**Folding camera quadcopter**

**Who and why**
- We supply a consumer electronics brand that sells through retail chains and reopens the price every year.
- Their customers are hikers and families who want pictures from the air with little to carry.

**Volume and cost**
- 60,000 a year.
- Factory cost at most USD 45 with battery, without handset. Next year's talks will ask for less.

**Size and mass**
- Folded by hand, blades on, it goes into a pouch 160 x 120 x 60 mm inside.
- Flying mass: aim for 225 g. It must stay under 250 g.

**Flight**
- 0.33 h (20 minutes) on a 7.4 V pack, at a mean draw of 49 W.
- Holds its place hands-off, outdoors and indoors.
- Control and picture out to 600 m in open air, on 2.4 and 5 GHz.

**Camera**
- 720p, turned in flight from level to straight down.
- No rotor shake visible in the picture.

**Use**
- Dry weather, 0 to 40 °C.
- Lands at up to 1 m/s without damage, on hard ground or grass 20 mm high.
- One hand changes the battery, with a pull under 10 N.
- The pack charges from a 5 V micro-USB plug.
- Pictures go on a microSD card (15 x 11 x 1 mm), reached without tools.
- A broken blade is changed at home with one small key.

**Standards**
- EU drone class C0, with its 120 m height limit.
- UN 38.3 for the battery.

**Our shop and suppliers**
- In house: toolroom, moulding, board assembly, painting, printing, welding and final assembly.
- Regular suppliers: sheet metal, die casting, machining, composites, springs, fasteners, rubber, foam, magnets, motors, cells, optics and radio modules.

The designer's answer:

**What 250 grams and 20 minutes leave**

At 49 W for 0.33 h the pack must hold 16.2 Wh. Two lithium polymer cells of 2,200 mAh give 7.4 x 2.2 = 16.3 Wh and weigh 78 g, a third of the craft.

At 250 g each rotor lifts 0.61 N in hover. I size for twice that, 1.2 N, to climb and fight gusts. A landing at 1 m/s carries 0.125 J. If the two front legs and the ground give 5 mm, each leg takes 12.5 N on average, and about 25 N at the peak.

**Four arms beside one battery**

The motors stand 184 mm apart across the craft, so fixed arms can't enter a 120 mm pouch. If all four arms folded at one height, each front motor would have to lie outside the rear arm's root, 11 mm further out, and the blades would span about 127 mm. So the rear rotors sit 22 mm below the front ones, and fold forward under the front arms.

The rear arms must fold first, because the front legs sweep through their place. Folded, the craft measures about 141 x 108 x 54 mm over the blades. The rear blade hubs pass only 0.4 mm under the ends of the front hinge pins, with their play taken up. The moulding tolerances between them have still to be added up.

The battery slides in at the tail between the hinges. The main board lies on the deck above it, the video board hangs in the belly, and the camera hangs under the nose.

**Rotors as large as the spacing allows**

Front and rear motors are 129 mm apart. Rotors of 121 mm leave 8 mm between the discs. Ideal hover power falls as the diameter grows: rotors of 100 mm would need 21% more, and shorten the flight.

A 1503 brushless motor of 2,700 rpm per volt gives 3.5 mN m per ampere. Hover at 1.6 A needs 5.7 mN m against 9 rated. Full throttle at 3.2 A needs 11 against a peak of 17, so it is for short bursts. Drive is direct, on two 2 x 5 x 2.5 bearings. Geared brushed motors would cost less, but their brushes and gears wear and waste power.

Each blade weighs about 0.9 g, centred 31 mm out. At 15,000 rpm it pulls 0.0009 x 0.031 x 1,571² = 69 N. A 3 mm screw shoulder carries that at 8 MPa on the hub. The blades are glass-filled nylon, and stay 0.7 mm thick almost to the trailing edge so that the mould fills. That costs some efficiency.

**Hinges that hold without play**

A friction hinge slackens with wear and never presses the arm home. I use a face cam. At each stop it still lies on a ramp, so its spring pushes the arm against the stop. The ramp rises 1.2 mm in 32 degrees, so 29 N gives 62 N mm before friction, against 17 from the rotor's peak torque. The cam's tips stand 0.45 mm off the floor, which is the reserve for wear.

The same spring seats the arm under the pin's flange: 29 N x 3.3 mm = 96 N mm, against 1.2 N x 71 mm = 85 at full thrust. The margin is thin: the spring loses 18 N per mm, so by this sum 0.2 mm of wear on the cam uses it up, well before the 0.45. A stronger spring has to be worked out before release.

A landing puts 25 N x 80 mm = 2,000 N mm on a front hinge. It passes from the eye's foot into a collar on the lug, and from its roof through the 3 mm steel pin into a socket above. The pin's stub presses there with about 200 N. On bare ABS that would be 45 MPa, which is near its limit, so a 4 mm aluminium bush lines each front socket and lowers this to 45 x 3 / 4 = 34.

One cam, one spring and one pin serve all four hinges: 240,000 of each a year, which helps in the price talks.

**Plastics chosen by weight and price**

The body is ABS, with most walls 1.1 mm thick and the roof 0.9. Its shells weigh an estimated 46 g. In glass-filled nylon they would weigh 46 x 1.36 / 1.05 = 60 g, and the craft would pass 250 g. The deck under the main board is two crosses of 2 mm bars, and the bay's floor has windows.

The arms are glass-filled nylon, because the landing puts about 67 MPa into the root, where the channel is 7.5 mm high. Their covers and the front legs are ABS.

At 60,000 a year all of these are injection moulded. That asks for 0.6 to 1 degree of draft, rounded inside corners, and shut-off faces that lean by 4 degrees. The rear arms are symmetric about their length below, so one cover fits both sides.

Hinge pins and blade screws are cold headed from wire; turning them would waste steel and time at 240,000 and 480,000 a year. The cams are acetal.

**One tilt axis, on soft mounts**

A three-axis gimbal needs three motors and their drive, for which neither the mass nor the price has room. A 2 g servo inside the head turns it through 90 degrees. If the whole 8 g hung 10 mm off the axis, it would need 0.8 mN m; the servo is rated 15. Roll and yaw stay unsteadied, so a gust tips the horizon.

The yoke hangs on four hollow silicone balls of 0.2 N/mm each. With 8 g they swing at 50 Hz. Hover shakes at 165 Hz, so about a tenth gets through, before damping.

**Battery, boards and aerials**

The pack is a welded ABS case with a protection and charging board. Its 10 C cells can give 22 A, against 13 A at full throttle. A tongue under the pack hooks in front of two catches. One fingertip lifts it with about 3.5 N and draws the pack out by the same ledge. The USB socket is in the pack's front wall, so it charges only outside the craft.

The main board holds the processor, inertial sensor, barometer, radio and four motor bridges, each limited to 5 A. A satellite receiver with compass sits under the top shell, ahead of the power leads. A downward flow camera holds position indoors. An aerial in each front leg is clear of the boards, behind plastic.

**Leads through moving joints**

Three motor leads run in each arm, gripped by a slotted rib, and pass the hinge 5.1 mm from its axis, where folding hardly stretches them. The rear ones make a loop in the shoulder and rise through a duct walled off from the battery. The camera's flat cable and servo lead leave through a slot in the head's seam and hang in a loop.

**Building and mending it**

The motors are screwed into the open arms from below, then the covers close them. The rear arms go on the lower body first, each pin held by a clip from the side. The contact block follows, then the frame with the camera already hung on it, the main board and the front arms. Next come the belly boards, satellite receiver, lamp and nose window, the top shell with its two bushes glued in, the belly cover and the blades.

Blades change with a 1.5 mm key, and their screws go in with thread locker. Four screws open the belly. The motor leads are soldered, so a new arm is a workshop job, and a rear arm also needs the frame lifted off the lower body.

**Check against the brief**

- Pouch: met, at 141 x 108 x 54 mm, and still at 58 mm high with the longer legs and feet that grass asks for.
- Mass: the 225 g aim is missed. The pieces add up to 242 g, and with leads, solder and glue I estimate 249 g. The 250 g limit is to be proved on the scales, with about 1 g to spare. That isn't safe yet: the model draws the main board without its components, the memory card isn't counted, and longer legs and feet add 0.6 g. What these weigh beyond the 1 g must come off the shells. The missing 24 g equals half the shells, so I ask the buyer whether just under 250 g will do.
- Flight time: missed at 49 W, else to be tested. At 49 W, 20 minutes empties the pack, and the craft would fall. So the processor must have it on the ground while a tenth of the charge is left, after 16.3 x 0.9 / 49 = 0.30 h, or 18 minutes. For 20 minutes with this reserve the cells need 16.2 / 0.9 / 7.4 = 2.43 Ah, at the same size and the same 78 g. Such cells have still to be found; the model doesn't have them, and they hold up release. Hover alone draws about 5 A, or 37 W, which would give 24 minutes with the same reserve.
- Position hold and 600 m range: to be tested.
- Camera: 720p and 90 degrees of tilt are met; freedom from shake is to be tested.
- Landing at 1 m/s: to be tested. Even with their bushes, at 34 MPa, the sockets of the front hinge pins keep only a modest reserve. It rests on the assumed 5 mm, which on hard ground the legs and arms alone must give. At 3.8 mm the sockets reach 45 MPa, so that give has to be calculated first.
- Grass of 20 mm: missed while landing, else to be tested. The rear blades clear it by about 7 mm, and their motors' turning bells are 20.9 mm up. On front legs and belly feet 2 mm shorter, which would save about 0.3 g, the bells would turn at 18.9 mm, in the grass. At 20.9 mm they clear it only at rest: a landing that gives 5 mm dips the turning bells to 15.9. So the front legs and belly feet must grow by at least 4.1 mm, and the test must then show that no grass winds into the bells. The grass also brushes the camera, whose lens is 4.3 mm off the ground when it looks down. The processor must turn the camera level before landing, as the same 5 mm would ground its lens.
- Battery: 7.4 V and micro-USB are met; the latch lifts at about 3.5 N by calculation, but the pull also depends on the contacts' grip and is to be tested.
- Card: met. It ends flush in a finger scoop on the left.
- Blade change: met for the single key, but the screws also need fresh thread locker. Without it a blade can fly off, so spare blades come with new screws coated in dry locker.
- Dry use at 0 to 40 °C: to be tested. The vents and motors are unsealed.
- C0 and UN 38.3: to be tested. The height limit is firmware.
- Volume: not shown. The processes suit 60,000 a year, but cycle times, mould cavities and assembly hours have to be worked out.
- USD 45: not costed. Pieces, bought parts and assembly must be priced before release. ABS, the single tilt axis, shared hinge parts and bought motors serve it.

design.py (build123d, millimetres) builds the pieces and their assembly, and ends with product, the parts list, where each made piece names the folder of its shop programs. Its other words: bodies: what moves as one, the first standing still; joins: how the copies of a body hold; joints: a tree, each at 0 in the pose drawn; after: joints that move first; holds_by: the pair that keeps a setting, or hand, or load; stops: copies that meet at the end of a range; followers: pushed along until they touch; springs: their two ends; cables: drawn only; order: each copy with the way it comes from, and how far; show: about six seconds of the product at work; comes_out: pulls right out; limbs: a latch, tab or flap that bends as part of its piece; yearly: how many are made in a year; spec: the ratings, loads, sizes and flows of such a product; drives: what moves each axis; tools: tool points with their payload; balances: it walks, flies, swims or balances. Part 1 of 3:

FILE: design.py
"""Folding camera quadcopter: x to the right, y toward the tail, z up."""

import functools
import math
from collections import namedtuple

from build123d import *


# ---- Mouldings and their screws. An outline is a list of corners (x, y) or (x, y, radius).
WALL = 1.1
SKIN = 0.9  # the top shell's roof and the pack's floor and roof are thinner, to keep the craft under 250 g
RIB = 1.0
DRAFT = 1.0
CORE_DRAFT = 0.6
SHUT_OFF = 4  # lean of the edges at which a mould's halves meet
COVE, RIB_COVE = 0.5, 0.3  # radii of the inside corners between walls, and at the roots of ribs
GATE_STUB = 0.5  # room for what a gate leaves on a piece
PLAY = 0.1
SCREW_D, SCREW_L, SCREW_HEAD_D, SCREW_HEAD_H = 1.7, 5, 3.2, 1.4  # thread-forming pan head screws
PILOT_D, CLEAR_D, BOSS_D = 1.35, 1.9, 3.8
WELL_D = 3.6  # takes a screw's head
CUP_D = WELL_D + 2 * RIB
SMALL_SCREW_D, SMALL_SCREW_L, SMALL_HEAD_D, SMALL_HEAD_H = 1.4, 4, 2.7, 1.15  # for the boards and the legs
SMALL_PILOT_D, SMALL_BOSS_D, SMALL_WELL_D = 1.1, 3.2, 3.1

# ---- Heights of the body
BELLY_Z = 4.9  # the front legs and the belly's feet stand on z = 0, and hold the rear motors' bells over grass
FLOOR_Z = 12.1  # underside of the lower body
WAIST_Z = 21.7  # seam of lower body and frame
DECK_Z = 34.7  # roof of the battery bay
DECK_TOP = DECK_Z + WALL
SEAM_Z = 45.5  # seam of frame and top shell

# ---- Lips that lock the seams
LIP_H = 1.0
SHELL_LIP, SHELL_LIP_Y = (1.22, 1.42, 2.2), ((-78, -46), (-17, 60))  # insets of its root, tip and back; where it runs, inside the tray's wall
WAIST_LIP, WAIST_LIP_Y = 0.72, 9.5  # inset of the lower body's tongue, and its end
CLASP_Y = (-38, -14, 2)  # ribs of the frame that reach down behind that tongue
BELLY_LIPS = [((16.2, -7.5), WALL, 75), ((7, -52.2), 8, WALL), ((10.5, 32.2), 6, WALL)]  # inside the belly cover's rim

# ---- Top shell: right halves of three level outlines, and the crown (y, z) of the roof
SHELL_LEVELS = (SEAM_Z, 49.5, 53.5)
SHELL_RIM = [(20.6, -93), (30.1, -71.5, 70), (33, -27.8, 6), (22.6, -19.9, 4), (19.7, 43, 2.5), (15.5, 47.3, 5), (0, 49, 60)]
SHELL_BAND = [(16.6, -93), (25, -70.5, 60), (29.3, -27.2, 5), (21.4, -20.9, 5), (16.6, 42, 2), (13.5, 43.7, 4), (0, 44.6, 60)]
SHELL_CAP = [(7.5, -93), (14.5, -69, 45), (23, -26.8, 3), (18.9, -23.2, 2), (11.2, 35.4, 2.2), (7.5, 36.4, 4), (0, 37, 40)]
SHELL_INSETS = (1.2, 1.7, 2.1)
CROWN = [(-95, 49.1), (-70, 51.6), (-45, 53), (-17, 53.4), (13, 52.9), (52, 51)]
CROWN_R = 110
SHELL_RIBS = (-68, -12, 22)
HINGE_GUSSETS = [((27, -36), 16, RIB), ((27.5, -35), RIB, 18)]  # brace the front pins' sockets
SHELL_SCREWS = [(24.2, -63), (25.6, -49), (13.5, 38)]
SHELL_JOINT_Z = 42.1

# ---- Nose: its plan, and the slot (x, z) that takes the lamp window
NOSE = [(0, -91.5, 92), (38, -83.5), (38, 60)]
NOSE_WALL = 1.5
NOSE_SLOT = [(0, 45.3, 200), (17, 44.2, 3), (19.6, 42.5, 1.5), (22.2, 42.9, 1.4), (22.2, 46.8, 1.3), (0, 48.9, 110)]
NOSE_RECESS, NOSE_EDGE = 0.3, 0.4
NOSE_STOPS_X = 9  # ribs behind the window
NOSE_GATE = (22.2, -85.6, 44.7)  # on the window's right end; the frame is relieved round its stub

# ---- Frame: the tray under the top shell, with an alcove for each front hinge
TRAY_RIM = [*SHELL_RIM[:2], (32.1, -43.7, 0.5), (19.5, -42.6, 1), (19.5, -29, 3), (22.6, -19.9, 4), *SHELL_RIM[4:]]
TRAY_FOOT = [(19, -93), (28.6, -71.5, 68), (31.8, -43.4, 0.5), (19.7, -42.4, 1), (19.7, -29, 3), (22.8, -19.9, 4), (20.1, 47, 2), (17, 49.5, 3), (0, 49.8, 60)]
TRAY_MIDDLE = [(19.5, -50), *TRAY_RIM[4:6], (19.7, 43.6)]
TRAY_CROSS_Y, TRAY_TAIL_Y = -44.6, 41.3  # where its front and tail rooms end
# Underside of the nose at three stations: a tunnel for the camera between two lobes
CHIN = [(-91, [(16, 45, 3), (19, 43.2, 1.5), (21.6, 43.2, 1.8), (25, 47.5)]),
        (-79, [(19.6, 37.6, 0.8), (21.4, 36.6, 1.5), (24.5, 36.6, 3), (29.5, 42)]),
        (-56.5, [(19.6, 37.6, 0.8), (21.4, 34.5, 1.5), (30.5, 34.5, 3), (35, 39.5)])]
CHIN_WALL = 1.25
TUNNEL_Z, HULL_FRONT = CHIN[1][1][0][1], CHIN[2][0]
NOSE_FLOOR = TUNNEL_Z + CHIN_WALL
TAIL_Y = 50
HULL = [(22.1, HULL_FRONT, 5), (23.1, -19.9, 100), (20.5, TAIL_Y)]  # round the battery bay
BAY = [*HULL[:2], (20.4, TAIL_Y + 3)]
HULL_CHAMFER = 0.9
FRONT_LUG = [(18.5, -45), (31.4, -45), (32.6, -33, 4), (29, -27.5, 6), (22, -23), (18.5, -23)]
LUG_T = 2.3
SHOULDER = [(18, 9.8), (35.8, 19.9, 2.5), (35.8, 38.9, 4), (20.3, TAIL_Y - 0.1), (18, TAIL_Y - 0.1)]
SHOULDER_ROOM = [(19.45, 12.1), (34.6, 20.6, 1.4), (34.6, 38.3, 2.9), (20.5, 48.2), (20.5, 42, 2), (19.45, 36.5, 2)]
SHOULDER_VAULT, SHOULDER_VAULT_Y = [(19.56, 31), (25.4, 31), (25.4, 31.6), (19.58, 33, COVE)], (20, 36)  # (x, z): its roof follows the cove
SHOULDER_TOP = [(12, 17), (42, 17), (42, 32.4), (25.2, 33, 6), (12, 37.5)]  # (x, z), with a cove at the body
SHOULDER_Z, SHOULDER_EDGE = SHOULDER_TOP[2][1], 1.2
REAR_LUG = [(17, 22.4), (35.8, 23.2, 5), (35.8, 38.9, 4), (20.3, TAIL_Y - 0.3), (17, TAIL_Y - 0.3)]
LUG_WEB = [(17, 22), (21.8, 22), (20.7, TAIL_Y - 0.1), (17, TAIL_Y - 0.1)]
BETWEEN_LUGS = [(19.2, 10), (19.2, 60)]
TOWER_BACK = [(20.6, 49.3), (19.6, 49.3), (19.6, 38.2)]  # behind the rear hinge
TOWER_CORE = [(21.1, 39.3, 0.8), (27.9, 38.4, 1), (31, 40, 0.8), (21.1, 47.2, 0.8)]
HULL_SCREWS = [(15.5, -49.5), (24.4, 42)]
SOCKET_WEBS = [((33.1, 32), 4, RIB), ((29, 38.4), RIB, 8.8)]  # tie the rear pins' sockets to the shoulder
BOSS_WEB, BOSS_WEB_TURN = ((2.5, 0), 3, RIB + 0.3), 55  # ties the rear boss to the shoulder
FRONT_NOTCH = ((19, -35.5), 4, 10)  # ways for the leads (middle, x size, y size)
FRONT_NOTCH_Z = 38.6
# The rear leads make a loop in the shoulder, are gripped by a slotted rib and rise through a slanting duct (x, z), walled off from the battery
LOOP_AT = (23.7, 29.9, 25.4)
SHOULDER_GRIP, SHOULDER_GRIP_Z = (23.6, 24.5), (26.6, 29.8)
DUCT, DUCT_Y = [(16.6, 36), (19.55, 33.05), (19.55, 31), (23.4, 31), (19.55, 34.85), (19.55, 36)], (16, 20)
DUCT_EXIT = 17.9  # x of the leads beside the board
DECK_SLOT = ((0, -47.5), 20, 11)
DECK_WINDOW = ((0, 34), 15, 9)  # saves weight
LATTICE_X, LATTICE_Y, LATTICE_BAR = 16, (-26, -5, 28), 2  # under the main board the deck is two crosses of bars, which keep the bay stiff in torsion: their ends and their width
FLOOR_SLOT = ((0, -40), 18, 5)
FLOOR_WINDOWS = [((-5.5, -19.5), 17, 11), ((-11, -1), 6, 21), ((0, 16.5), 13, 11)]  # save weight under the pack; the floor stays whole over the leads in the belly
HULL_NOTCH = ((0, HULL_FRONT), 14, 5)  # passes the camera's flat cable, and the servo's plug
HULL_NOTCH_H = 4.5

# ---- Arm hinges, all four alike and greased; heights are above the lug that carries the hinge
# The pin's flange and clip close the spring's force, so that no cover carries it. The spring seats the arm on that flange with 97 N mm, against 85 at full thrust.
# A landing's knock goes from the eye's foot into a collar of the lug, and from its roof through the pin into the socket above.
PIN_D, PIN_HEAD_D, PIN_HEAD_H, PIN_STUB = 3, 6.6, 0.7, 2.2
PIN_FIT, PIN_PLAY = 0.05, 0.1  # in lug and socket; in what turns on it
PIN_SEAT, PIN_COLLAR = 1.8, 0.9  # thickness of the lug over the clip; length beyond the groove
PIN_CLIP_D, PIN_CLIP_T, PIN_GROOVE_D, PIN_GROOVE_W = 6, 0.6, 2.3, 0.65  # DIN 6799 2.3
FRONT_SOCKET_D, REAR_SOCKET_D, LEAD_IN = 8.4, 5.4, 0.3
EYE_D, EYE_FOOT, EYE_TOP = 9, 0.3, 9.4
BUSH_D, BUSH_L, BUSH_Z = 4, 1.5, EYE_TOP + PIN_HEAD_H + PLAY  # spreads a front pin's push in its socket; longer, it would thin the roof
JOURNAL_H, JOURNAL_PLAY = 1.6, 0.15
# Two lobes of the cam ride over two of the lug. At both stops they still lie ramp on ramp, 0.45 above the floor, and press the arm against its stop.
CAM_D, CAM_H, CAM_PLAY = 6.8, 1.4, 0.15
SPLINE_R, SPLINE_W, SPLINES = 2.7, 1.25, (60, 120, 240, 300)  # grooves that key the cam in the eye
LOBE_D, LOBE_H = 6.7, 1.2
LOBE_TIP, LOBE_RAMP, LOBE_SEATED = 17, 32, 20  # degrees: half a cam lobe's tip, a ramp, and how far down it the cam lies at a stop
CAM_LIFT = LOBE_H * LOBE_SEATED / LOBE_RAMP  # from there to the top of the lobes
CAM_Z = 2 * LOBE_H - CAM_LIFT
SPRING_WIRE, SPRING_D, SPRING_COILS, SPRING_FREE = 0.8, 5.3, 2.5, 6.85  # ends ground; 29 N at a stop: the greased detent holds 0.08 N m there, and 0.12 at its crest
SPRING_L = EYE_TOP - WALL - CAM_Z - CAM_H
FRONT_STOP_H, REAR_STOP_H = 7, 9
STOP_LEAD = 0.05  # makes up for the draft of stop and arm

# ---- Arms: x runs from the hinge to the motor, +y is the side toward which the arm folds
Arm = namedtuple("Arm", "hinge lug sweep length fold inner top chamfer seam pad_seam pad_top mount step ramp scoop cover_from screws")
FRONT = Arm(hinge=(27.5, -36), lug=DECK_TOP, sweep=-24, length=70.5, fold=110, inner=5.2, top=11.5, chamfer=1.5, seam=1.9, pad_seam=-0.7,
            pad_top=6.3, mount=4.3, step=(10.2, 15.3), ramp=3.7, scoop=(9.5, 16.3), cover_from=6, screws=(21, 48))
REAR = Arm(hinge=(29, 32), lug=10.6, sweep=27.5, length=71, fold=114, inner=4.9, top=10.7, chamfer=1.3, seam=3.1, pad_seam=3.1,
           pad_top=9.3, mount=7.5, step=(10.4, 10.4), ramp=0.3, scoop=(11.2, 12.3), cover_from=14.4, screws=(21, 52))
ARM_OUTER = 4.9
ARM_WALL = 1.0
# Stops of the hinges, in the frame of the arm that lies against them
FRONT_OPEN_STOP = [(1, -ARM_OUTER), (6.6, -ARM_OUTER), (6.6, -ARM_OUTER - 1.2), (1, -ARM_OUTER - 3.2)]
FRONT_FOLD_STOP = [(11, FRONT.inner), (15, FRONT.inner), (15, FRONT.inner + 1.5), (11, FRONT.inner + 2.7)]
REAR_OPEN_STOP = [(1.7, -ARM_OUTER, 1), (7.6, -ARM_OUTER, 0.4)]
REAR_FOLD_STOP = [(9.4, REAR.inner), (10.6, REAR.inner), (10.6, REAR.inner + 3.8), (9.4, REAR.inner + 3.8)]
ROOT_CHAMFER = 0.8
LEAD_D, LEAD_INSET = 0.9, 2  # the motor's leads lie one above another, so far from the arm's inner side
GRIP_X, GRIP_TOP = 15, 7.2  # a slotted rib holds them
ROOT_FLARE, ROOT_FLARE_X = 6.7, (2.6, 7.6)  # the leads pass the eye in this bulge
LEAD_R, LEAD_RISE = 5.1, (138, 128, 118)  # they follow the eye at this radius; the rear ones rise at these angles
ROOT_WINDOW = (60, 18)  # behind the hinge's axis the walls are cut away
ROOT_NOTCH = ((-4.5, 6), 8, 8)  # lets them through the roof
PAD_D, PAD_CUP_D, PAD_FLOOR = 18.9, 16.4, 1.2
PAD_FLARE = ((10.2, 6), (5, 7.5))  # blend into the beam: (before the motor, radius), (before the motor, half width)
PAD_DROP_X = (52, 61)  # where the underside drops to the pad
PAD_SLOT = (6.2, 2.8, 4.2)  # for the motor's leads: before the motor, length, width
COVER_T, COVER_LEAN = 1.2, 12
PAD_BOSS = (15, 1)  # steps down under a rear motor: diameter, height
PAD_VENT, PAD_VENTS = (1.2, 5), (1.4, 3.8, 6.2)  # let air in under the motor: size, and places before its axis
COVER_SEAT = 1.5  # depth of the screws' wells
TONGUE = (5.5, 17)  # closes the rear arm's root
# Leg: turned about the motor's axis, x outward
LEG_TURN = -32.5
LEG_HEAD = [(7.4, -5.1, 0.8), (14.4, -5.1, 0.9), (15.8, 0, 14), (14.4, 5.1, 0.9), (7.4, 5.1, 0.8)]
LEG_FOOT = [(7.82, -4.05, 0.8), (12.61, -4.05, 0.9), (13.59, 0, 10), (12.61, 4.05, 0.9), (7.82, 4.05, 0.8)]
LEG_HEAD_Z = 3.6
LEG_ROOF, LEG_EDGE = ((8.8, 6.1), (16.5, 3.0)), 0.4  # (x, z); radius round it
LEG_SPLIT = (13.1, 2.6)  # the outer face runs up with the cover: from x, to z
LEG_SOLE = 3
SPIGOT_Z, SPIGOT_TOP = -12.5, 3  # a hollow spigot of the arm reaches into the leg
SPIGOT_BORE, SPIGOT_SLOT = ((11, 0), 2.4, 5), ((8.8, 0), 3.6, 2.4)
LEG_SCREW_R, LEG_SCREW_TURN = 5.4, -60
AERIAL = (0.4, 4, 17)
AERIAL_AT, AERIAL_LEAN = (9, -30.4), -0.65

# ---- Motor 1503: z = 0 is its mounting face. Its screws and the blades' go in with thread locker, which isn't drawn
BASE_D, BASE_T = 16, 2
MOTOR_PCD, MOTOR_SCREW_D, MOTOR_SCREW_L = 12, 1.6, 3  # three M1.6
TUBE_D, TUBE_TOP = 6.4, 6.2
SHAFT_D, BEARING_D, BEARING_W = 2, 5, 2.5  # MR52
BEARING_Z, BEARING_SHOULDER = (0.8, TUBE_TOP - BEARING_W), 4.3
STATOR_D, STATOR_T, STATOR_Z, SLOTS = 15, 3, 2.9, 9
MAGNET_T, AIR_GAP, POLES = 0.8, 0.15, 12
BELL_D, BELL_Z, BELL_TOP, BELL_ROOF, BELL_CHAMFER = 18, 2.8, 9.3, 2.7, 0.4
CAN_TOP, CAN_BORE, CAP_T = 8.7, STATOR_D + 2 * (AIR_GAP + MAGNET_T), 1  # a steel can closes the magnets' flux, under an aluminium cap
BELL_RELIEF = 0.45  # takes the run-out of a blade screw's thread
CLIP_D, CLIP_T, CLIP_GROOVE = 4, 0.4, 1.5

# ---- Blades: x from the pivot, z above the bell. Rows: x, leading edge (y, z), trailing edge (y, z), thickness
PIVOT_R = 5.1
BLADE_ROWS = [(1.6, -2.2, 3.3, 2.0, 2.2, 1.7), (4, -3.9, 3.8, 3.5, 1.7, 1.5), (7.5, -5.3, 4.3, 5.1, 1.1, 1.4), (13, -6.1, 4.5, 7.1, 0.6, 1.3),
              (22, -6.2, 4.2, 8.8, 0.5, 1.2), (33, -5.4, 3.3, 8.6, 0.6, 1.1), (44, -4.2, 2.3, 6.9, 0.9, 1.0), (51, -3.3, 1.8, 4.7, 1.2, 0.9),
              (54.3, -2.9, 1.6, 3.2, 1.3, 0.9), (55.4, -2.0, 1.5, 2.0, 1.4, 0.9)]
BLADE_CAMBER = 0.04  # share of the chord
BLADE_WALL, BLADE_TAIL = 0.7, 0.5  # the section stays so thick, for the melt to fill it, until so far before the trailing edge
AEROFOIL = ((0.04, 0.56, 0.22), (0.14, 0.87, 0.66), (0.35, 1, 1), (0.7, 0.85, 0.7))  # shares of chord, thickness and camber
STOW_ANGLE, STOW_SPREAD = 14, 1  # how the blades lie when the arms are folded
BLADE_SWING = (-126.6, 128.2)  # of blade A from straight out, until it meets its neighbour
HUB_D, HUB_H, HUB_BORE, HUB_WELL, HUB_SEAT, HUB_EDGE = 6.2, 4.5, 3.2, 4.6, 2.9, 0.25
BLADE_SCREW_HEAD, BLADE_SCREW_SHOULDER, BLADE_SCREW_THREAD = (4.2, 1.3), (3, HUB_SEAT + 2 * PLAY), (2, 2.6)  # (diameter, length); the shoulder carries a blade's pull of 70 N
BLADE_SCREW_KEY, BLADE_SCREW_SOCKET, BLADE_SCREW_PITCH = 1.5, 0.9, 0.4

# ---- Camera: sizes from its tilt axis
TILT_AT = (0, -69, 22.5)
TILT_RANGE = 90
HEAD_W, HEAD_H, HEAD_R, HEAD_FRONT, HEAD_BACK, HEAD_BACK_R = 24.3, 14.6, 5.5, -16.4, 6.8, 4.5
FACE_Y, BEZEL_INSET, BEZEL_RIM, BEZEL_PLUG = -18, 1.0, 0.8, 0.8
WINDOW_T, WINDOW_SUNK, LENS_D = 1.0, 0.2, 7.5
FACE_GATE, FACE_GATE_ROOM = (7.5, 0), 2.4  # the face is gated on its back; the bezel has a hole for the stub at both ends, so that it fits either way round
MODULE_W, MODULE_T, MODULE_POCKET = 8.5, 3, 1.2  # the square pocket keeps the horizon level
RIBBON_T, LEAD_SLOT = 0.2, (11.2, 1.4)  # its flat cable, 6 wide, and the servo's lead lie in a slot on the seam of the head
TRUNNION_D, TRUNNION_BORE, TRUNNION_END = 6.6, 4.4, 13.7
SADDLE_X, SADDLE_T, SADDLE_Z, CRADLE_X = 5, 1.4, 2.2, 10.3  # notched ribs hold the servo's case, and a cradle centres its collar
HEAD_PEG = (10, -13.7)  # locates the halves
SERVO_X, SERVO_Y, SERVO_T = (-5, 9), (-12, 4), 8.2  # 2 g servo
SERVO_COLLAR = (6, 10.9)  # diameter, end
SERVO_SHAFT, SERVO_FLATS, SERVO_END = 3, 2.2, 16.6
CHEEK_X, CHEEK_R, CHEEK_EDGE, CHEEK_WALL = (12.6, 18.6), 6, 0.8, 1.2
CHEEK_TOP, CHEEK_SCREW_Z, CHEEK_SEAT = 12.35, 8.5, 1.1
KEY_RIB_X = 14.9  # the right cheek's rib that holds the servo's shaft starts here
CLAMP_SLIT = 0.25  # between the halves of the right cheek, so that its screw clamps the shaft
BRIDGE_Z, BRIDGE_T, BRIDGE_Y = 9.4, 1.25, 7.8
# Hollow balls of 35 Shore A, 0.2 N/mm each: the 8 g on them swing at 50 Hz, against the rotors' 165 Hz in hover
DAMPER_AT = (8, 4.8)
DAMPER_BALL, DAMPER_WALL = (8.2, 3.2), 0.5  # across, high
DAMPER_NECK, DAMPER_BORE, DAMPER_BARB, DAMPER_TAIL = 3.6, 2.4, 4.6, (1.4, 3.4)
DAMPER_SEAT = (TUNNEL_Z - TILT_AT[2] - BRIDGE_Z - BRIDGE_T) / 2

# ---- Battery, two cells 8.5 x 34 x 68 in a welded case
PACK_W, PACK_FRONT, PACK_WALL, PACK_EDGE = 36.6, -26.5, 1.0, 1.5
PACK_Z = (FLOOR_Z + WALL, DECK_Z - 0.4)
PACK_SEAM = sum(PACK_Z) / 2
PACK_CAP_W, PACK_CAP_T = 40.4, 1.6
PACK_BEVEL = 1.9  # on the lid's long edges; the bay's corners follow it, so that the pack doesn't go in upside down
PACK_TRAVEL = 80
CELL, CELL_Y = (34, 68, 8.5), 15.6
CELL_PAD, PAD_T = (26, 56, 2), 3  # soft foam, drawn at its free thickness: the lid squeezes it to 2.3, which is the cells' room to swell
PACK_BOARD, PACK_BOARD_Y = (32, 1, 17), -21
SOCKET, USB, USB_X = (12, 5, 6), (7.6, 5, 2.8), 12  # micro-USB charging socket
CONTACT, CONTACT_Y = (14, 5, 10), -30.5
CONTACT_PITCH = 2.5
WELD_TONGUE = 0.5
# Unbroken rails guide it, with ramps at the mouth: one on the floor, and above it the wall of the shoulder
RAIL_X, RAIL_H = PACK_W / 2 + 0.2, 3.2
RAIL = [(RAIL_X, -24), (RAIL_X + RIB, -24), (RAIL_X + RIB, 9), (21, 9), (19.9, 49.5), (19.3, 49.5), (RAIL_X, 45)]
BAY_WALL = [(RAIL_X, 11), (24, 11), (24, 42), (19.6, 42), (RAIL_X, 37)]
# The latch is a tongue under the pack. A fingertip lifts it with 3 to 5 N, and draws the pack out by the ledge at its end; its two barbs hook in front of catches of the hull.
LATCH_W, LATCH_Y, LATCH_Z, LATCH_T = 11, (27, TAIL_Y + PACK_CAP_T), 9.7, (1.9, 1.6)  # from root to tip
LATCH_FOOT, LATCH_LEDGE = 2, 3.7
BARB_W, BARB_Y, BARB_H = 17, (43.6, 47.2), 1.2
LATCH_PLAY = 0.3
LATCH_SLOT = [(LATCH_W / 2 + LATCH_PLAY, LATCH_Y[0] - LATCH_FOOT - 0.5, 0.5), (LATCH_W / 2 + LATCH_PLAY, BARB_Y[0] - 0.5), (BARB_W / 2 + LATCH_PLAY, BARB_Y[0] - 0.5), (BARB_W / 2 + LATCH_PLAY, TAIL_Y + 1)]
CATCH_X, CATCH_Y, CATCH_Z = (LATCH_W / 2 + 0.5, BARB_W / 2 + LATCH_PLAY), BARB_Y[1] + 0.2, (8.3, LATCH_Z - PLAY)
CATCH_RIB_Y, CATCH_LEAD = 37, 0.4
CATCH_WINDOW = [(CATCH_X[0] - 0.3, CATCH_Y - 0.3), (CATCH_X[1] + 0.15, CATCH_Y - 0.3), (CATCH_X[1] + 0.15, TAIL_Y + 1), (CATCH_X[0] - 0.3, TAIL_Y + 1)]  # above a catch, open for the mould
LATCH_PRESS = 4.5  # degrees, until its tip meets the pack

# ---- Boards and lamps
BOARD_T = 0.8
BOARD_Z = 38.2
MAIN_BOARD = [(17, -41, 2), (17, 16, 1), (14.6, 19, 1), (14.6, 34, 2)]
MAIN_SCREWS = [(8.8, -32.2), (11.4, 31)]
MAIN_RESTS = [(15, LATTICE_Y[1])]
BOARD_HOLE = 1.7
PHASE_X, PHASE_PITCH = 15.5, 3.7  # a row of three solder holes for each motor
PHASE_Y = {FRONT: -20.75, REAR: 9.5}
SUPPLY_PADS = [(3, CONTACT_Y), (-3, CONTACT_Y)]
SOCKETS = {"lamp": (-13.2, -37.4), "servo": (-6.6, -37.4), "video": (1, -37.4), "switch": (8.6, -37.4), "gps": (0, -22), "aerial": (14.2, -9.7)}  # JST SH, U.FL, and JST SUR for the switch: no two are alike
SOCKET_H = 4.3  # with the plug in it
GPS, GPS_Y, GPS_Z, GPS_SCREW_X = (33, 22, 1), -59, 42.7, 13.5
GPS_SCREW_Y = -51
PATCH = (18, 18, 4)
LAMP_AT, LAMP_D = (0, -81.5, 46.6), 3
VIDEO, VIDEO_X, VIDEO_Y, VIDEO_Z = (27, 30, 1), -2.1, -27, 8.7
CARD_SOCKET, CARD_Y = (13.5, 12.4, 1.5), -25  # push-push, under the board: a microSD card (15 x 11 x 1) ends flush with the belly cover's left side
CARD_SCOOP = ((-20.3, CARD_Y), 10, 13)  # takes a fingertip
VIDEO_SCREWS = [(9.1, -14.4), (-12.6, -37)]
SHIELD, SHIELD_AT = (12, 23, 2), (4.8, -28.5)
RIBBON_SOCKET, RIBBON_SOCKET_Y = (8.4, 2, 2), -40.8
FLOW, FLOW_Y, FLOW_LENS = (10, 10, 2.6), -3, 5.6
SWITCH_BOARD, SWITCH_Y, SWITCH_Z = (26, 15), 14, 8.7
SWITCH_SCREW_X = 10
SWITCH_PADS = [(x, 5.5) for x in (-3.6, 0, 3.6)]
SWITCH, PLUNGER_D, PLUNGER_L, PLUNGER_H, PLUNGER_TRAVEL = (4.2, 2.8, 1.9), 1.8, 1.2, 0.5, 0.3
BUTTON, BUTTON_FLANGE, BUTTON_GAP = (11, 5.6), 1.0, 0.3  # the gap keeps the switch free at any tolerance
BUTTON_TRAVEL = BUTTON_GAP + PLUNGER_TRAVEL
BUTTON_GUARD = 2  # a rim stands so far round the button, and higher than it

# ---- Belly cover
BELLY = [(18, -54, 5), (18, 34, 4)]
BELLY_LEAN = 12
BELLY_SCREWS = [(8.5, -47.5), (10.5, 28)]
BELLY_SEAT = BELLY_Z + COVER_SEAT
FINS, FIN_PITCH, FIN_H, FIN_Y = 8, 3.4, 0.9, (-43, -11)
VENT_W, VENT_Y = 1.3, (-35, -19)
FOOT, FEET = (2, 11), [(14.7, 26), (14.7, -41)]  # the front pair carries when the arms are folded

Corner = namedtuple("Corner", "name arm side hand blade pivots blades")
CORNERS = [Corner("front right", FRONT, 1, 1, "A", -132, (-135, 43)), Corner("front left", FRONT, -1, -1, "B", -48, (-32, 139)),
           Corner("rear right", REAR, 1, -1, "B", -54, (-50, 126)), Corner("rear left", REAR, -1, 1, "A", -128, (-125, 46))]


# ---- Drawing helpers
def level(z):
    return Plane.XY.offset(z)


def across(y):
    """The plane (x, z) at y."""
    return Plane.XZ.offset(-y)


def along(x):
    """The plane (y, z) at x."""
    return Plane.YZ.offset(x)


def slope(angle):
    return math.tan(math.radians(angle))


def flipped(corners):
    return [(-c[0], *c[1:]) for c in corners]


def pairs(spots):
    """Each spot and its mirror image."""
    return [*spots, *flipped(spots)]


def whole(half):
    """A symmetric outline from its right half."""
    return [*half, *flipped([c for c in half if c[0]])[::-1]]


def oblong(middle, width, length, radius=0):
    return [(middle[0] + i * width / 2, middle[1] + j * length / 2, radius) for i, j in ((-1, -1), (1, -1), (1, 1), (-1, 1))]


def turned(corners, about, angle, hand=1):
    """Corners that are given in a frame at about, turned by angle; hand -1 mirrors their y."""
    c, s = math.cos(math.radians(angle)), math.sin(math.radians(angle))
    return [(about[0] + p[0] * c - hand * p[1] * s, about[1] + p[0] * s + hand * p[1] * c, *p[2:]) for p in corners]


def outline(corners, plane=Plane.XY, inset=0.0):
    """The face inside corners, with their radii, moved in all round by inset."""
    points = [Vector(c[0], c[1]) for c in corners]
    ahead = points[1:] + points[:1]
    ways = [(b - a).normalized() for a, b in zip(points, ahead)]
    inset *= math.copysign(1, sum(a.cross(b).Z for a, b in zip(points, ahead)))
    bends = []
    for k, corner in enumerate(corners):
        before, after = ways[k - 1], ways[k]
        half = math.atan2(before.cross(after).Z, before.dot(after)) / 2
        left = Vector(0, 0, 1).cross(before + after).normalized()
        tip = points[k] + left * (inset / math.cos(half))
        r = max(corner[2] - inset * math.copysign(1, half), 0.15) if corner[2:] and corner[2] else 0
        run = r * abs(math.tan(half))
        bends.append((tip - before * run, tip + left * math.copysign(r / math.cos(half) - r, half), tip + after * run, r))
    edges = []
    for (start, middle, end, r), following in zip(bends, bends[1:] + bends[:1]):
        edges += [Edge.make_three_point_arc(start, middle, end)] if r else []
        edges += [Edge.make_line(end, following[0])] if (following[0] - end).length > 1e-6 else []
    return plane * Face(Wire(edges))


def prism(corners, start, end, inset=0.0, mode=Mode.ADD, on=level):
    """Extrudes an outline from start to end."""
    extrude(outline(corners, on(start), inset), abs(end - start), dir=on(end).origin - on(start).origin, mode=mode)


def drafted(corners, root, tip, inset=0.0, lean=DRAFT, mode=Mode.ADD, on=level):
    """Extrudes an outline from root to tip, narrowing by the draft."""
    loft([outline(corners, on(root), inset), outline(corners, on(tip), inset + abs(tip - root) * slope(lean))], ruled=True, mode=mode)


def end_face(body, root, tip):
    """The level face at the tip of a body."""
    return body.faces().filter_by(Plane.XY).sort_by(Axis.Z)[-(tip > root)]


def hollow(corners, mouth, floor, inset=0.0, lean=CORE_DRAFT, mode=Mode.SUBTRACT):
    """A drafted room whose floor is rounded into its walls."""
    with BuildPart(mode=Mode.PRIVATE) as room:
        drafted(corners, mouth, floor, inset, lean)
        fillet(end_face(room, mouth, floor).edges(), COVE)
    add(room.part, mode=mode)


def pegs(spots, d, root, tip, lean=CORE_DRAFT, mode=Mode.ADD, on=level):
    """Round bosses, or the cores of holes: d across at the tip, wider by the draft at the root."""
    height, way = abs(tip - root), on(tip).origin - on(root).origin
    planes = [Plane(on(root).from_local_coords(spot[:2]), z_dir=way) for spot in spots]
    add([Solid.make_cone(d / 2 + height * slope(lean), d / 2, height, p) if lean else Solid.make_cylinder(d / 2, height, p) for p in planes], mode=mode)


def holes(spots, d, mouth, floor, on=level):
    pegs(spots, d, mouth, floor, 0, Mode.SUBTRACT, on)


def pin_holes(spots, d, mouth, floor):
    """Holes with a lead-in at the mouth."""
    holes(spots, d, mouth, floor)
    pegs(spots, d, mouth, mouth + math.copysign(LEAD_IN, floor - mouth), 45, Mode.SUBTRACT)


def screw_bosses(spots, root, face, depth=SCREW_L - 0.2):
    """Bosses that stand from root to face, with a pilot hole in that face."""
    pegs(spots, BOSS_D, root, face)
    holes(spots, PILOT_D, face, face + math.copysign(depth, root - face))


def small_bosses(spots, root, face, end=None):
    """Bosses for the small screws, whose pilot holes end half a millimetre past the tip, or at end."""
    pegs(spots, SMALL_BOSS_D, root, face)
    holes(spots, SMALL_PILOT_D, face, end or face + math.copysign(SMALL_SCREW_L - BOARD_T + 0.5, root - face))


def screw_cups(spots, outside, root, seat, joint, well=WELL_D, clear=CLEAR_D):
    """Wells that sink a screw's head, from outside to seat, in cups that stand from root to joint."""
    pegs(spots, well + 2 * RIB, root, joint)
    pegs(spots, well, outside, seat, mode=Mode.SUBTRACT)
    holes(spots, clear, seat, joint)


def windows(slots, mouth, floor, mode=Mode.SUBTRACT):
    """Drafted ways for leads or air, each (middle, width, length)."""
    for middle, width, length in slots:
        drafted(oblong(middle, width, length, min(0.8, width / 2 - PLAY)), mouth, floor, mode=mode)


def both_sides(slot):
    return [(middle, *slot[1:]) for middle in pairs([slot[0]])]


def swept(arm, fold):
    """The heading of the right arm, folded so far."""
    return arm.sweep + (fold if arm is FRONT else -fold)


def at_hinge(arm, corners, fold=0):
    """Corners in the frame of the right arm, folded so far, as the body sees them."""
    return turned(corners, arm.hinge, swept(arm, fold), 1 if arm is FRONT else -1)


def rim_of(faces):
    """The edges round these faces."""
    edges = [e for f in faces for e in f.edges()]
    return [e for e in edges if edges.count(e) == 1]


def creases(body, way):
    """The edges at which a body's faces meet in an outside (way 1) or an inside (-1) corner."""
    sides = {}
    for face in body.faces():
        for edge in face.edges():
            sides.setdefault(edge, []).append((face.normal_at(edge @ 0.5), edge % 0.5))
    return [edge for edge, ((first, run), *rest) in sides.items() if rest and way * first.cross(rest[0][0]).dot(run) > 0.3]


def round_room(room, mouth, radius=COVE):
    """Rounds all corners of a room that is open at the level of its mouth."""
    fillet([e for e in creases(room, 1) if abs(e.center().Z - mouth) > PLAY], radius)


# ---- Body
def round_nose(body):
    """Blends the rim of the nose, above or below the seam."""
    front = [f for f in body.faces() if f.normal_at().Y < -0.9 and f.center().Y < NOSE[1][1]]
    fillet([e for e in rim_of(front) if abs(e.center().Z - SEAM_Z) > PLAY], NOSE_EDGE)


@functools.cache
def shell_body(wall=0.0):
    """The top shell's outside, or with a wall the room under it."""
    with BuildPart() as body:
        bands = zip((SHELL_RIM, SHELL_BAND, SHELL_CAP), SHELL_LEVELS, SHELL_INSETS)
        loft([outline(whole(corners), level(z), inset * wall / WALL) for corners, z, inset in bands])
        roof = []
        for y, z in CROWN:
            with BuildSketch(across(y), mode=Mode.PRIVATE) as arch:
                with Locations((0, z - CROWN_R)):
                    Circle(CROWN_R - SKIN * wall / WALL)
                with Locations((0, z - 10)):
                    Rectangle(80, 30, mode=Mode.INTERSECT)
            roof.append(arch.sketch.face())
        loft(roof, mode=Mode.INTERSECT)
        drafted(whole(NOSE), SEAM_Z - 1, SHELL_LEVELS[-1] + 1, NOSE_WALL * wall / WALL, mode=Mode.INTERSECT)
        if not wall:
            round_nose(body)
    return body.part


def nose_slot(inset=0.0, mode=Mode.SUBTRACT):
    """Cuts the lamp window's seat through the nose."""
    drafted(whole(NOSE_SLOT), NOSE[0][1] + 6.5, NOSE[0][1], inset - 0.1, mode=mode, on=across)


def gate_relief(grow=0.0):
    """Cuts the room for the stub of the lamp window's gate."""
    x, y, z = NOSE_GATE
    drafted(oblong((x, y + 0.5), 2 * GATE_STUB, 1.9, RIB_COVE), z - 0.8 - grow, SEAM_Z, -grow, -DRAFT, Mode.SUBTRACT)


def pin_sockets(arm):
    """Bores for the flanges and stubs of both hinge pins."""
    spots, mouth = pairs([arm.hinge]), arm.lug + EYE_TOP + PIN_HEAD_H + PLAY
    holes(spots, PIN_HEAD_D + 2 * PLAY, arm.lug + EYE_TOP, mouth)
    pin_holes(spots, PIN_D + PIN_FIT, mouth, mouth + PIN_STUB - LEAD_IN)
    pegs(spots, PIN_D + PIN_FIT - 2 * LEAD_IN, mouth + PIN_STUB - LEAD_IN, mouth + PIN_STUB, 45, Mode.SUBTRACT)


def shell_lip(inset, tip, tip_inset):
    """The lip under the top shell's rim, from the seam to tip."""
    rim = whole(SHELL_RIM)
    with BuildPart(mode=Mode.PRIVATE) as runs:
        for start, end in SHELL_LIP_Y:
            prism(whole([(40, start), (40, end)]), DECK_TOP, SHELL_LEVELS[-1])
    with BuildPart(mode=Mode.PRIVATE) as lip:
        loft([outline(rim, level(SEAM_Z), inset), outline(rim, level(tip), tip_inset)], ruled=True)
        drafted(rim, SEAM_Z - 2, SHELL_LEVELS[1] + 1, SHELL_LIP[2], CORE_DRAFT, Mode.SUBTRACT)
        add(runs.part, mode=Mode.INTERSECT)
    add(lip.part)


def make_top_shell():
    with BuildPart() as room:
        add(shell_body(WALL))
        round_room(room, SEAM_Z)
    with BuildPart() as inside:
        pegs(pairs(SHELL_SCREWS), BOSS_D, SHELL_LEVELS[-1], SEAM_Z)
        pegs(pairs([FRONT.hinge]), FRONT_SOCKET_D, SHELL_LEVELS[-1], SEAM_Z)
        for y in SHELL_RIBS:
            drafted(oblong((0, y), 70, RIB + 0.1), SHELL_LEVELS[-1], SHELL_LEVELS[1], lean=CORE_DRAFT)
        for gusset in HINGE_GUSSETS:
            for middle, width, length in both_sides(gusset):
                drafted(oblong(middle, width + 0.2, length + 0.2), SHELL_LEVELS[-1], SEAM_Z, lean=CORE_DRAFT)
        shell_lip(RIB, SHELL_LEVELS[1] - 0.5, RIB)
        add(shell_body(WALL / 2), mode=Mode.INTERSECT)
    with BuildPart() as shell:
        add(shell_body())
        add(room.part, mode=Mode.SUBTRACT)
        nose_slot()
        add(inside.part)
        shell_lip(SHELL_LIP[0], SEAM_Z - LIP_H, SHELL_LIP[1])
        pegs(pairs(SHELL_SCREWS), BOSS_D - 2 * (SEAM_Z - SHELL_JOINT_Z) * slope(CORE_DRAFT), SEAM_Z, SHELL_JOINT_Z)
        holes(pairs(SHELL_SCREWS), PILOT_D, SHELL_JOINT_Z, SHELL_JOINT_Z + SCREW_L)
        pin_sockets(FRONT)
        holes(pairs([FRONT.hinge]), BUSH_D + PIN_FIT, FRONT.lug + BUSH_Z, FRONT.lug + BUSH_Z + BUSH_L)
    return shell.part


def make_nose_window():
    with BuildPart() as window:
        nose_slot(PLAY, Mode.ADD)
        prism(whole(NOSE), DECK_Z, SHELL_LEVELS[-1], NOSE_RECESS, Mode.INTERSECT)
        prism(whole(NOSE), DECK_Z, SHELL_LEVELS[-1], NOSE_WALL, Mode.SUBTRACT)
    return window.part


@functools.cache
def chin(wall=0.0):
    """What lies under the nose, grown by wall."""
    stations = [(y + wall * (y == HULL_FRONT), [*half, (half[-1][0], 22)]) for y, half in CHIN]
    with BuildPart() as under:
        loft([outline(whole(half), across(y), -wall) for y, half in stations], ruled=True)
        if not wall:
            fillet(under.edges().group_by(Axis.Y)[-1].sort_by(Axis.Z)[-1], COVE)
    return under.part


@functools.cache
def tray_body(wall=0.0):
    """The tray's outside."""
    with BuildPart() as tray:
        loft([outline(whole(TRAY_FOOT), level(DECK_Z), wall), outline(whole(TRAY_RIM), level(SEAM_Z), wall)], ruled=True)
        drafted(whole(NOSE), SEAM_Z + 1, DECK_Z - 1, NOSE_WALL * wall / WALL, mode=Mode.INTERSECT)
        add(chin(CHIN_WALL * wall / WALL), mode=Mode.SUBTRACT)
        if not wall:
            round_nose(tray)
    return tray.part


def tail_window():
    """Keeps what lies behind the deck's end."""
    drafted(whole([(40, TRAY_TAIL_Y), (40, 60)]), DECK_Z - 1, SEAM_Z + 1, lean=SHUT_OFF, mode=Mode.INTERSECT)


def tray_rooms():
    """The rooms above the deck: in the nose, over the battery, and in the tail, which is open below."""
    step, half = HULL_FRONT + CHIN_WALL, CHIN[2][1][1][0] - COVE
    cove = [(step - COVE, DECK_Z), (step + 1, DECK_Z), (step + 1, DECK_TOP), (step, DECK_TOP, COVE), (step, DECK_TOP + 1), (step - COVE, DECK_TOP + 1)]
    with BuildPart() as nose:
        add(tray_body(WALL))
        hollow(whole([(40, -100), (40, TRAY_CROSS_Y)]), SEAM_Z + 1, DECK_TOP, lean=DRAFT, mode=Mode.INTERSECT)
        prism(cove, -half, half, mode=Mode.SUBTRACT, on=along)  # behind the camera's tunnel
    with BuildPart() as middle:
        hollow(whole(TRAY_MIDDLE), SEAM_Z, DECK_TOP, WALL, mode=Mode.ADD)
    with BuildPart() as tail:
        add(tray_body(WALL))
        tail_window()
    return nose.part, middle.part, tail.part


@functools.cache
def shoulder():
    """The right shoulder over the rear hinge."""
    with BuildPart() as block:
        drafted(SHOULDER, WAIST_Z, 38)
        prism(SHOULDER_TOP, 0, 60, mode=Mode.INTERSECT, on=across)
        roof = [f for f in block.faces() if f.normal_at().Z > 0.1]
        fillet([e for e in rim_of(roof) if e.bounding_box().max.X > HULL[2][0] + 0.5], SHOULDER_EDGE)
    return block.part


def shoulder_room(roof):
    """The room in the right shoulder, round the pin's socket, the screw's boss and their webs."""
    with BuildPart() as room:
        drafted(SHOULDER_ROOM, WAIST_Z, roof, lean=CORE_DRAFT)
        pegs([REAR.hinge], REAR_SOCKET_D, roof, WAIST_Z, mode=Mode.SUBTRACT)
        pegs(HULL_SCREWS[1:], BOSS_D, roof, WAIST_Z, mode=Mode.SUBTRACT)
        webs = [oblong(middle, width + 0.3, length + 0.3) for middle, width, length in SOCKET_WEBS]
        for web in (*webs, turned(oblong(*BOSS_WEB), HULL_SCREWS[1], BOSS_WEB_TURN)):
            drafted(web, roof, WAIST_Z, lean=CORE_DRAFT, mode=Mode.SUBTRACT)
        round_room(room, WAIST_Z, COVE - PLAY)
    return room.part


def lobes(tip, way=1):
    """Two lobes of a face cam on the x axis, each 2 x tip degrees wide at its tip; way -1 hangs them below z = 0."""
    def sector(half, middle):
        return [turned([(r, 0)], (0, 0), middle + angle)[0] for r, angle in ((PIN_D / 3, -half), (LOBE_D, -half), (LOBE_D, half), (PIN_D / 3, half))]

    with BuildPart(mode=Mode.PRIVATE) as cam:
        for middle in (0, 180):
            loft([outline(sector(tip + LOBE_RAMP, middle)), outline(sector(tip, middle), level(way * LOBE_H))], ruled=True)
        pegs([(0, 0)], LOBE_D, 0, way * LOBE_H, 0, Mode.INTERSECT)
    return cam.part


def hinge_seats(arm):
    """On both lugs: the collar round the eye's foot, the detent's lobes, half way through the fold, the pin's hole, and a slot in which its clip slides in from the side."""
    (x, y), spots, width, bore = arm.hinge, pairs([arm.hinge]), PIN_CLIP_D + 1, EYE_D + JOURNAL_PLAY
    pegs(spots, bore + 2 * RIB, arm.lug - LUG_T, arm.lug + JOURNAL_H)
    pegs(spots, bore, arm.lug + JOURNAL_H, arm.lug, mode=Mode.SUBTRACT)
    pegs(spots, bore, arm.lug + JOURNAL_H, arm.lug + JOURNAL_H - LEAD_IN, 30, Mode.SUBTRACT)
    right = Location((x, y, arm.lug), (0, 0, swept(arm, arm.fold / 2))) * lobes(arm.fold / 2 - LOBE_SEATED - LOBE_TIP)
    add([right, right.mirror(Plane.YZ)])
    for side in (list, flipped):
        prism(side(oblong((x + 10 - width / 2, y), 20, width, 2.8)), arm.lug - LUG_T, arm.lug - PIN_SEAT, mode=Mode.SUBTRACT)
    holes(spots, PIN_D + PIN_FIT, arm.lug + LOBE_H, arm.lug - PIN_SEAT)


def hull_x(y):
    """The hull's half width at y."""
    (x0, y0, *_), (x1, y1, *_) = HULL[:2] if y < HULL[1][1] else HULL[1:]
    return x0 + (x1 - x0) * (y - y0) / (y1 - y0)


def waist_lip(play=0.0):
    """The plug from which the lower body's tongue is cut, or with play the frame's rebate."""
    with BuildPart(mode=Mode.PRIVATE) as plug:
        drafted(whole(HULL), WAIST_Z, WAIST_Z + LIP_H + play, WAIST_LIP - play / 2)
        prism(whole([(40, -80), (40, WAIST_LIP_Y + play)]), WAIST_Z, DECK_Z, mode=Mode.INTERSECT)
    return plug.part

def pack_bevel(out=0.0):
    """What lies beyond the bevel of the pack's upper right edge (x, z), moved out."""
    x, z, leg = PACK_W / 2 + 3, PACK_Z[1] + 3, 6 + PACK_BEVEL - out * math.sqrt(2)
    return [(x - leg, z), (x, z - leg), (x, z)]


def bay_roof(inset):
    """The frame's half of the battery bay, which narrows to the pack between the shoulders."""
    start, ramp, end = BAY_WALL[0][1], BAY_WALL[-1][1] - 1, BAY_WALL[-2][1] - 1
    with BuildPart(mode=Mode.PRIVATE) as bay:
        hollow(whole(BAY), WAIST_Z, DECK_Z, inset, mode=Mode.ADD)
        for side in (list, flipped):
            drafted(side(BAY_WALL), DECK_Z, WAIST_Z, -(DECK_Z - WAIST_Z) * slope(CORE_DRAFT), CORE_DRAFT, Mode.SUBTRACT)
            loft([outline(side(pack_bevel(out)), across(y)) for y, out in ((start + 0.5, 0.3), (ramp, 0.3), (end, 2.6))], ruled=True, mode=Mode.SUBTRACT)
        fillet([e for e in creases(bay, 1) if e.length > 20 and start < e.center().Y < ramp and e.center().Z > PACK_SEAM], COVE)
    return bay.part


def deck_lattice():
    """Cuts the windows between the deck's crossed bars."""
    front, middle, back = ((LATTICE_X, y, LATTICE_BAR) for y in LATTICE_Y)
    first, second = ((0, (a + b) / 2, LATTICE_BAR) for a, b in zip(LATTICE_Y, LATTICE_Y[1:]))
    beside = [[front, middle, first], [middle, back, second]]
    for corners in (whole([front, first]), [first, middle, second, *flipped([middle])], whole([back, second]), *beside, *map(flipped, beside)):
        prism(corners, DECK_Z, DECK_TOP, LATTICE_BAR / 2, Mode.SUBTRACT)


def damper_spots():
    return [(x, TILT_AT[1] + way * DAMPER_AT[1]) for way in (-1, 1) for x in (DAMPER_AT[0], -DAMPER_AT[0])]


def make_frame():
    bay_inset = WALL + (DECK_TOP - WAIST_Z) * slope(CORE_DRAFT)
    open_stop, fold_stop = at_hinge(FRONT, FRONT_OPEN_STOP), at_hinge(FRONT, FRONT_FOLD_STOP, FRONT.fold)
    (lamp_y, lamp_z), shoulder_roof = LAMP_AT[1:], SHOULDER_Z - WALL + 0.2
    in_shoulder = shoulder_room(shoulder_roof)
    with BuildPart() as frame:
        add(tray_body())
        drafted(whole(HULL), DECK_TOP, WAIST_Z, lean=CORE_DRAFT)
        add([shoulder(), shoulder().mirror(Plane.YZ)])
        add([in_shoulder, in_shoulder.mirror(Plane.YZ)], mode=Mode.SUBTRACT)
        for side in (list, flipped):
            prism(side(FRONT_LUG), FRONT.lug - LUG_T, FRONT.lug)
            for stop in (open_stop, fold_stop):
                drafted(side(stop), FRONT.lug, FRONT.lug + FRONT_STOP_H, -STOP_LEAD, CORE_DRAFT)
            prism(side(SHOULDER_VAULT), *SHOULDER_VAULT_Y, mode=Mode.SUBTRACT, on=across)
        add(bay_roof(bay_inset), mode=Mode.SUBTRACT)
        add(waist_lip(PLAY), mode=Mode.SUBTRACT)
        for y in CLASP_Y:
            wall, rebate = hull_x(y) - bay_inset, WAIST_Z + LIP_H + PLAY
            for side in (list, flipped):
                drafted(side(oblong((wall - 0.45, y), 1.7, RIB + 0.2)), DECK_Z, rebate, lean=CORE_DRAFT)
                drafted(side(oblong((wall - 0.66, y), RIB + 0.1, RIB + 0.02)), rebate, WAIST_Z - LIP_H)
        for room in tray_rooms():
            add(room, mode=Mode.SUBTRACT)
        # Nose: the window's seat with a relief at its gate and two ribs behind it, and the lamp's saddle
        nose_slot()
        gate_relief()
        with BuildPart(mode=Mode.PRIVATE) as ribs:
            for x in (NOSE_STOPS_X, -NOSE_STOPS_X):
                drafted(oblong((x, -85), RIB + 0.3, 8), TUNNEL_Z, SEAM_Z + 1.5, lean=CORE_DRAFT)
            drafted(whole(NOSE), SEAM_Z + 1.5, TUNNEL_Z, NOSE_WALL + 0.02, 0.01, Mode.INTERSECT)
            drafted(oblong((0, lamp_y - 2), LAMP_D + 2.4, 1.6), TUNNEL_Z, lamp_z)
            holes([(0, lamp_z)], LAMP_D + PLAY, lamp_y - 4, lamp_y, across)
            add(chin(CHIN_WALL / 2), mode=Mode.SUBTRACT)
        add(ribs.part)
        pin_holes(damper_spots(), DAMPER_NECK, TUNNEL_Z, NOSE_FLOOR + 1)
        # Hinges
        hinge_seats(FRONT)
        pegs(pairs([REAR.hinge]), REAR_SOCKET_D - 2 * PLAY, WAIST_Z, REAR.lug + EYE_TOP + PIN_HEAD_H + PLAY)
        pegs(pairs([REAR.hinge]), PIN_D - 2 * LEAD_IN, REAR.lug + EYE_TOP, shoulder_roof, mode=Mode.SUBTRACT)
        pin_sockets(REAR)
        # Screws of the top shell, the lower body and the boards
        screw_cups(pairs(SHELL_SCREWS), DECK_Z - 1, DECK_TOP, SHELL_JOINT_Z - WALL, SHELL_JOINT_Z)
        screw_bosses(pairs(HULL_SCREWS[:1]), DECK_Z, WAIST_Z)
        holes(pairs(HULL_SCREWS[1:]), PILOT_D, WAIST_Z, WAIST_Z + SCREW_L - 0.2)
        small_bosses(pairs(MAIN_SCREWS), DECK_TOP, BOARD_Z)
        pegs(pairs(MAIN_RESTS), 2, DECK_TOP, BOARD_Z)
        small_bosses(pairs([(GPS_SCREW_X, GPS_SCREW_Y)]), DECK_TOP, GPS_Z)
        # A forked rib that keeps the battery contact in its cradle, and the ways for the leads
        contact_top = PACK_SEAM + CONTACT[2] / 2
        drafted(oblong((0, CONTACT_Y), 2 * RIB, CONTACT[1] + 2.6), DECK_TOP, contact_top - 1.5, lean=CORE_DRAFT)
        prism(oblong((0, CONTACT_Y), 3 * RIB, CONTACT[1] + 2 * PLAY), contact_top - 1.5, contact_top, mode=Mode.SUBTRACT)
        windows(both_sides(FRONT_NOTCH), SEAM_Z, FRONT_NOTCH_Z)
        for side in (list, flipped):
            prism(side(DUCT), *DUCT_Y, mode=Mode.SUBTRACT, on=across)
            drafted(side(oblong((SHOULDER_GRIP[0] - 1, SHOULDER_GRIP[1]), 7.2, RIB + 0.1)), SHOULDER_VAULT[-1][1], SHOULDER_GRIP_Z[0], lean=CORE_DRAFT)
            drafted(side(oblong(SHOULDER_GRIP, LEAD_D, 3)), *SHOULDER_GRIP_Z, -0.02, CORE_DRAFT, Mode.SUBTRACT)
        windows([DECK_SLOT, DECK_WINDOW], DECK_TOP, DECK_Z)
        deck_lattice()
        pegs(SUPPLY_PADS, 2.6, DECK_Z, DECK_TOP, 20, Mode.SUBTRACT)
        windows([HULL_NOTCH], WAIST_Z, WAIST_Z + HULL_NOTCH_H)
    return frame.part


def bay_floor():
    """The lower body's half of the battery bay: its floor is rounded into the walls, the rails and the contact's cradle."""
    floor = FLOOR_Z + WALL
    with BuildPart(mode=Mode.PRIVATE) as bay:
        drafted(whole(BAY), WAIST_Z + LIP_H, floor, WALL + 0.14, CORE_DRAFT)
        for side in (list, flipped):
            drafted(side(RAIL), floor, floor + RAIL_H, lean=CORE_DRAFT, mode=Mode.SUBTRACT)
        drafted(oblong((0, CONTACT_Y), CONTACT[0] + 2.6, CONTACT[1] + 2.6, 1), floor, WAIST_Z - 0.4, lean=CORE_DRAFT, mode=Mode.SUBTRACT)
        fillet([e for e in end_face(bay, WAIST_Z, floor).edges() if e.center().Y < TAIL_Y + 2], COVE)
    return bay.part


def catch_windows(top):
    """Cuts the room above both catches of the battery's latch."""
    for side in (list, flipped):
        drafted(side(CATCH_WINDOW), CATCH_Z[1] - CATCH_LEAD, top, lean=-SHUT_OFF, mode=Mode.SUBTRACT)


def make_lower_body():
    floor_top, lug_foot = FLOOR_Z + WALL, REAR.lug - LUG_T
    tower, fold_stop = [*at_hinge(REAR, REAR_OPEN_STOP), *TOWER_BACK], at_hinge(REAR, REAR_FOLD_STOP, REAR.fold)
    with BuildPart() as lugs:
        for side in (list, flipped):
            drafted(side(REAR_LUG), lug_foot, REAR.lug)
            drafted(side(LUG_WEB), lug_foot, floor_top)
            drafted(side(tower), REAR.lug, WAIST_Z, lean=CORE_DRAFT)
            drafted(side(fold_stop), lug_foot, REAR.lug + REAR_STOP_H, lean=CORE_DRAFT)
        hollow(whole(BETWEEN_LUGS), lug_foot, FLOOR_Z, lean=DRAFT)
    with BuildPart() as body:
        drafted(whole(HULL), FLOOR_Z + HULL_CHAMFER, WAIST_Z, 0.05, CORE_DRAFT)
        drafted(whole(HULL), FLOOR_Z + HULL_CHAMFER, FLOOR_Z, 0.05, 45)
        add([lugs.part, waist_lip()])
        add(bay_floor(), mode=Mode.SUBTRACT)
        windows([HULL_NOTCH], WAIST_Z + LIP_H, WAIST_Z)
        hinge_seats(REAR)
        for side in (list, flipped):
            hollow(side(TOWER_CORE), lug_foot, WAIST_Z - WALL)
        holes(pairs(HULL_SCREWS[1:]), CLEAR_D, WAIST_Z - WALL, WAIST_Z)
        screw_cups(pairs(HULL_SCREWS[:1]), FLOOR_Z, floor_top, WAIST_Z - WALL, WAIST_Z)
        # Battery bay: the contact's seat, and the slot of the pack's latch, with a catch on a rib at each side
        drafted(oblong((0, CONTACT_Y), CONTACT[0] + 0.2, CONTACT[1] + 0.2), WAIST_Z, PACK_SEAM - CONTACT[2] / 2, mode=Mode.SUBTRACT)
        hollow(oblong((0, CONTACT_Y), CONTACT[0] - 2, CONTACT[1] + 0.1, 0.8), WAIST_Z, floor_top)
        prism(whole(LATCH_SLOT), FLOOR_Z, floor_top, mode=Mode.SUBTRACT)
        (under, over), end = CATCH_Z, TAIL_Y - HULL_CHAMFER - PLAY
        rib = [(CATCH_RIB_Y, FLOOR_Z), (BARB_Y[0], under), (TAIL_Y, under), (TAIL_Y, FLOOR_Z)]
        catch = [(CATCH_Y, under), (end + 0.5, under), (end + 0.5, over - CATCH_LEAD), (end - 0.3, over), (CATCH_Y, over)]
        with BuildPart(mode=Mode.PRIVATE) as hook:
            drafted([(CATCH_X[1], CATCH_RIB_Y), (CATCH_X[1] + 1.3, CATCH_RIB_Y), (CATCH_X[1] + 1.3, end), (CATCH_X[1], end)], FLOOR_Z, under)
            prism(rib, 0, BARB_W, mode=Mode.INTERSECT, on=along)
        add([hook.part, hook.part.mirror(Plane.YZ)])
        catch_windows(floor_top)
        for way in (1, -1):
            prism(catch, way * CATCH_X[0], way * (CATCH_X[1] + 0.5), on=along)
        # Underneath: lips and bosses for the belly cover and its boards, a tab that closes the scoop above the card, and ways for the leads and the driver
        for lip in BELLY_LIPS:
            for middle, width, length in both_sides(lip):
                drafted(oblong(middle, width, length), FLOOR_Z, FLOOR_Z - LIP_H, lean=BELLY_LEAN)
        drafted(oblong((-BELLY_LIPS[0][0][0] - PLAY, CARD_Y), WALL + 0.05, CARD_SCOOP[2] - 2), FLOOR_Z, VIDEO_Z + 0.7)
        screw_bosses(pairs(BELLY_SCREWS), FLOOR_Z, BELLY_SEAT + RIB, SCREW_L - 0.3)
        for spots, z in ((VIDEO_SCREWS, VIDEO_Z + VIDEO[2]), (pairs([(SWITCH_SCREW_X, SWITCH_Y)]), SWITCH_Z + BOARD_T)):
            small_bosses(spots, FLOOR_Z, z)
        prism(oblong((0, FLOW_Y), FLOW[0] + 2.2, FLOW[1] + 2.2, 1), FLOOR_Z, FLOOR_Z - 1.2)
        prism(oblong((0, FLOW_Y), FLOW[0] + 0.2, FLOW[1] + 0.2), FLOOR_Z, FLOOR_Z - 1.2, mode=Mode.SUBTRACT)
        windows([FLOOR_SLOT, *FLOOR_WINDOWS], floor_top, FLOOR_Z)
        holes(pairs(SHELL_SCREWS[2:]), WELL_D + 0.6, floor_top, FLOOR_Z)
    return body.part


def belly_notches(mode=Mode.SUBTRACT):
    """In the belly cover: the way of the battery's latch, and the scoop at the memory card."""
    drafted(oblong((0, BELLY[1][1]), LATCH_W + 1, 8), FLOOR_Z, LATCH_Z - 0.4, -0.15, SHUT_OFF, mode)
    drafted(oblong(*CARD_SCOOP, 0.6), FLOOR_Z, BELLY_Z - 1, -0.3, SHUT_OFF, mode)
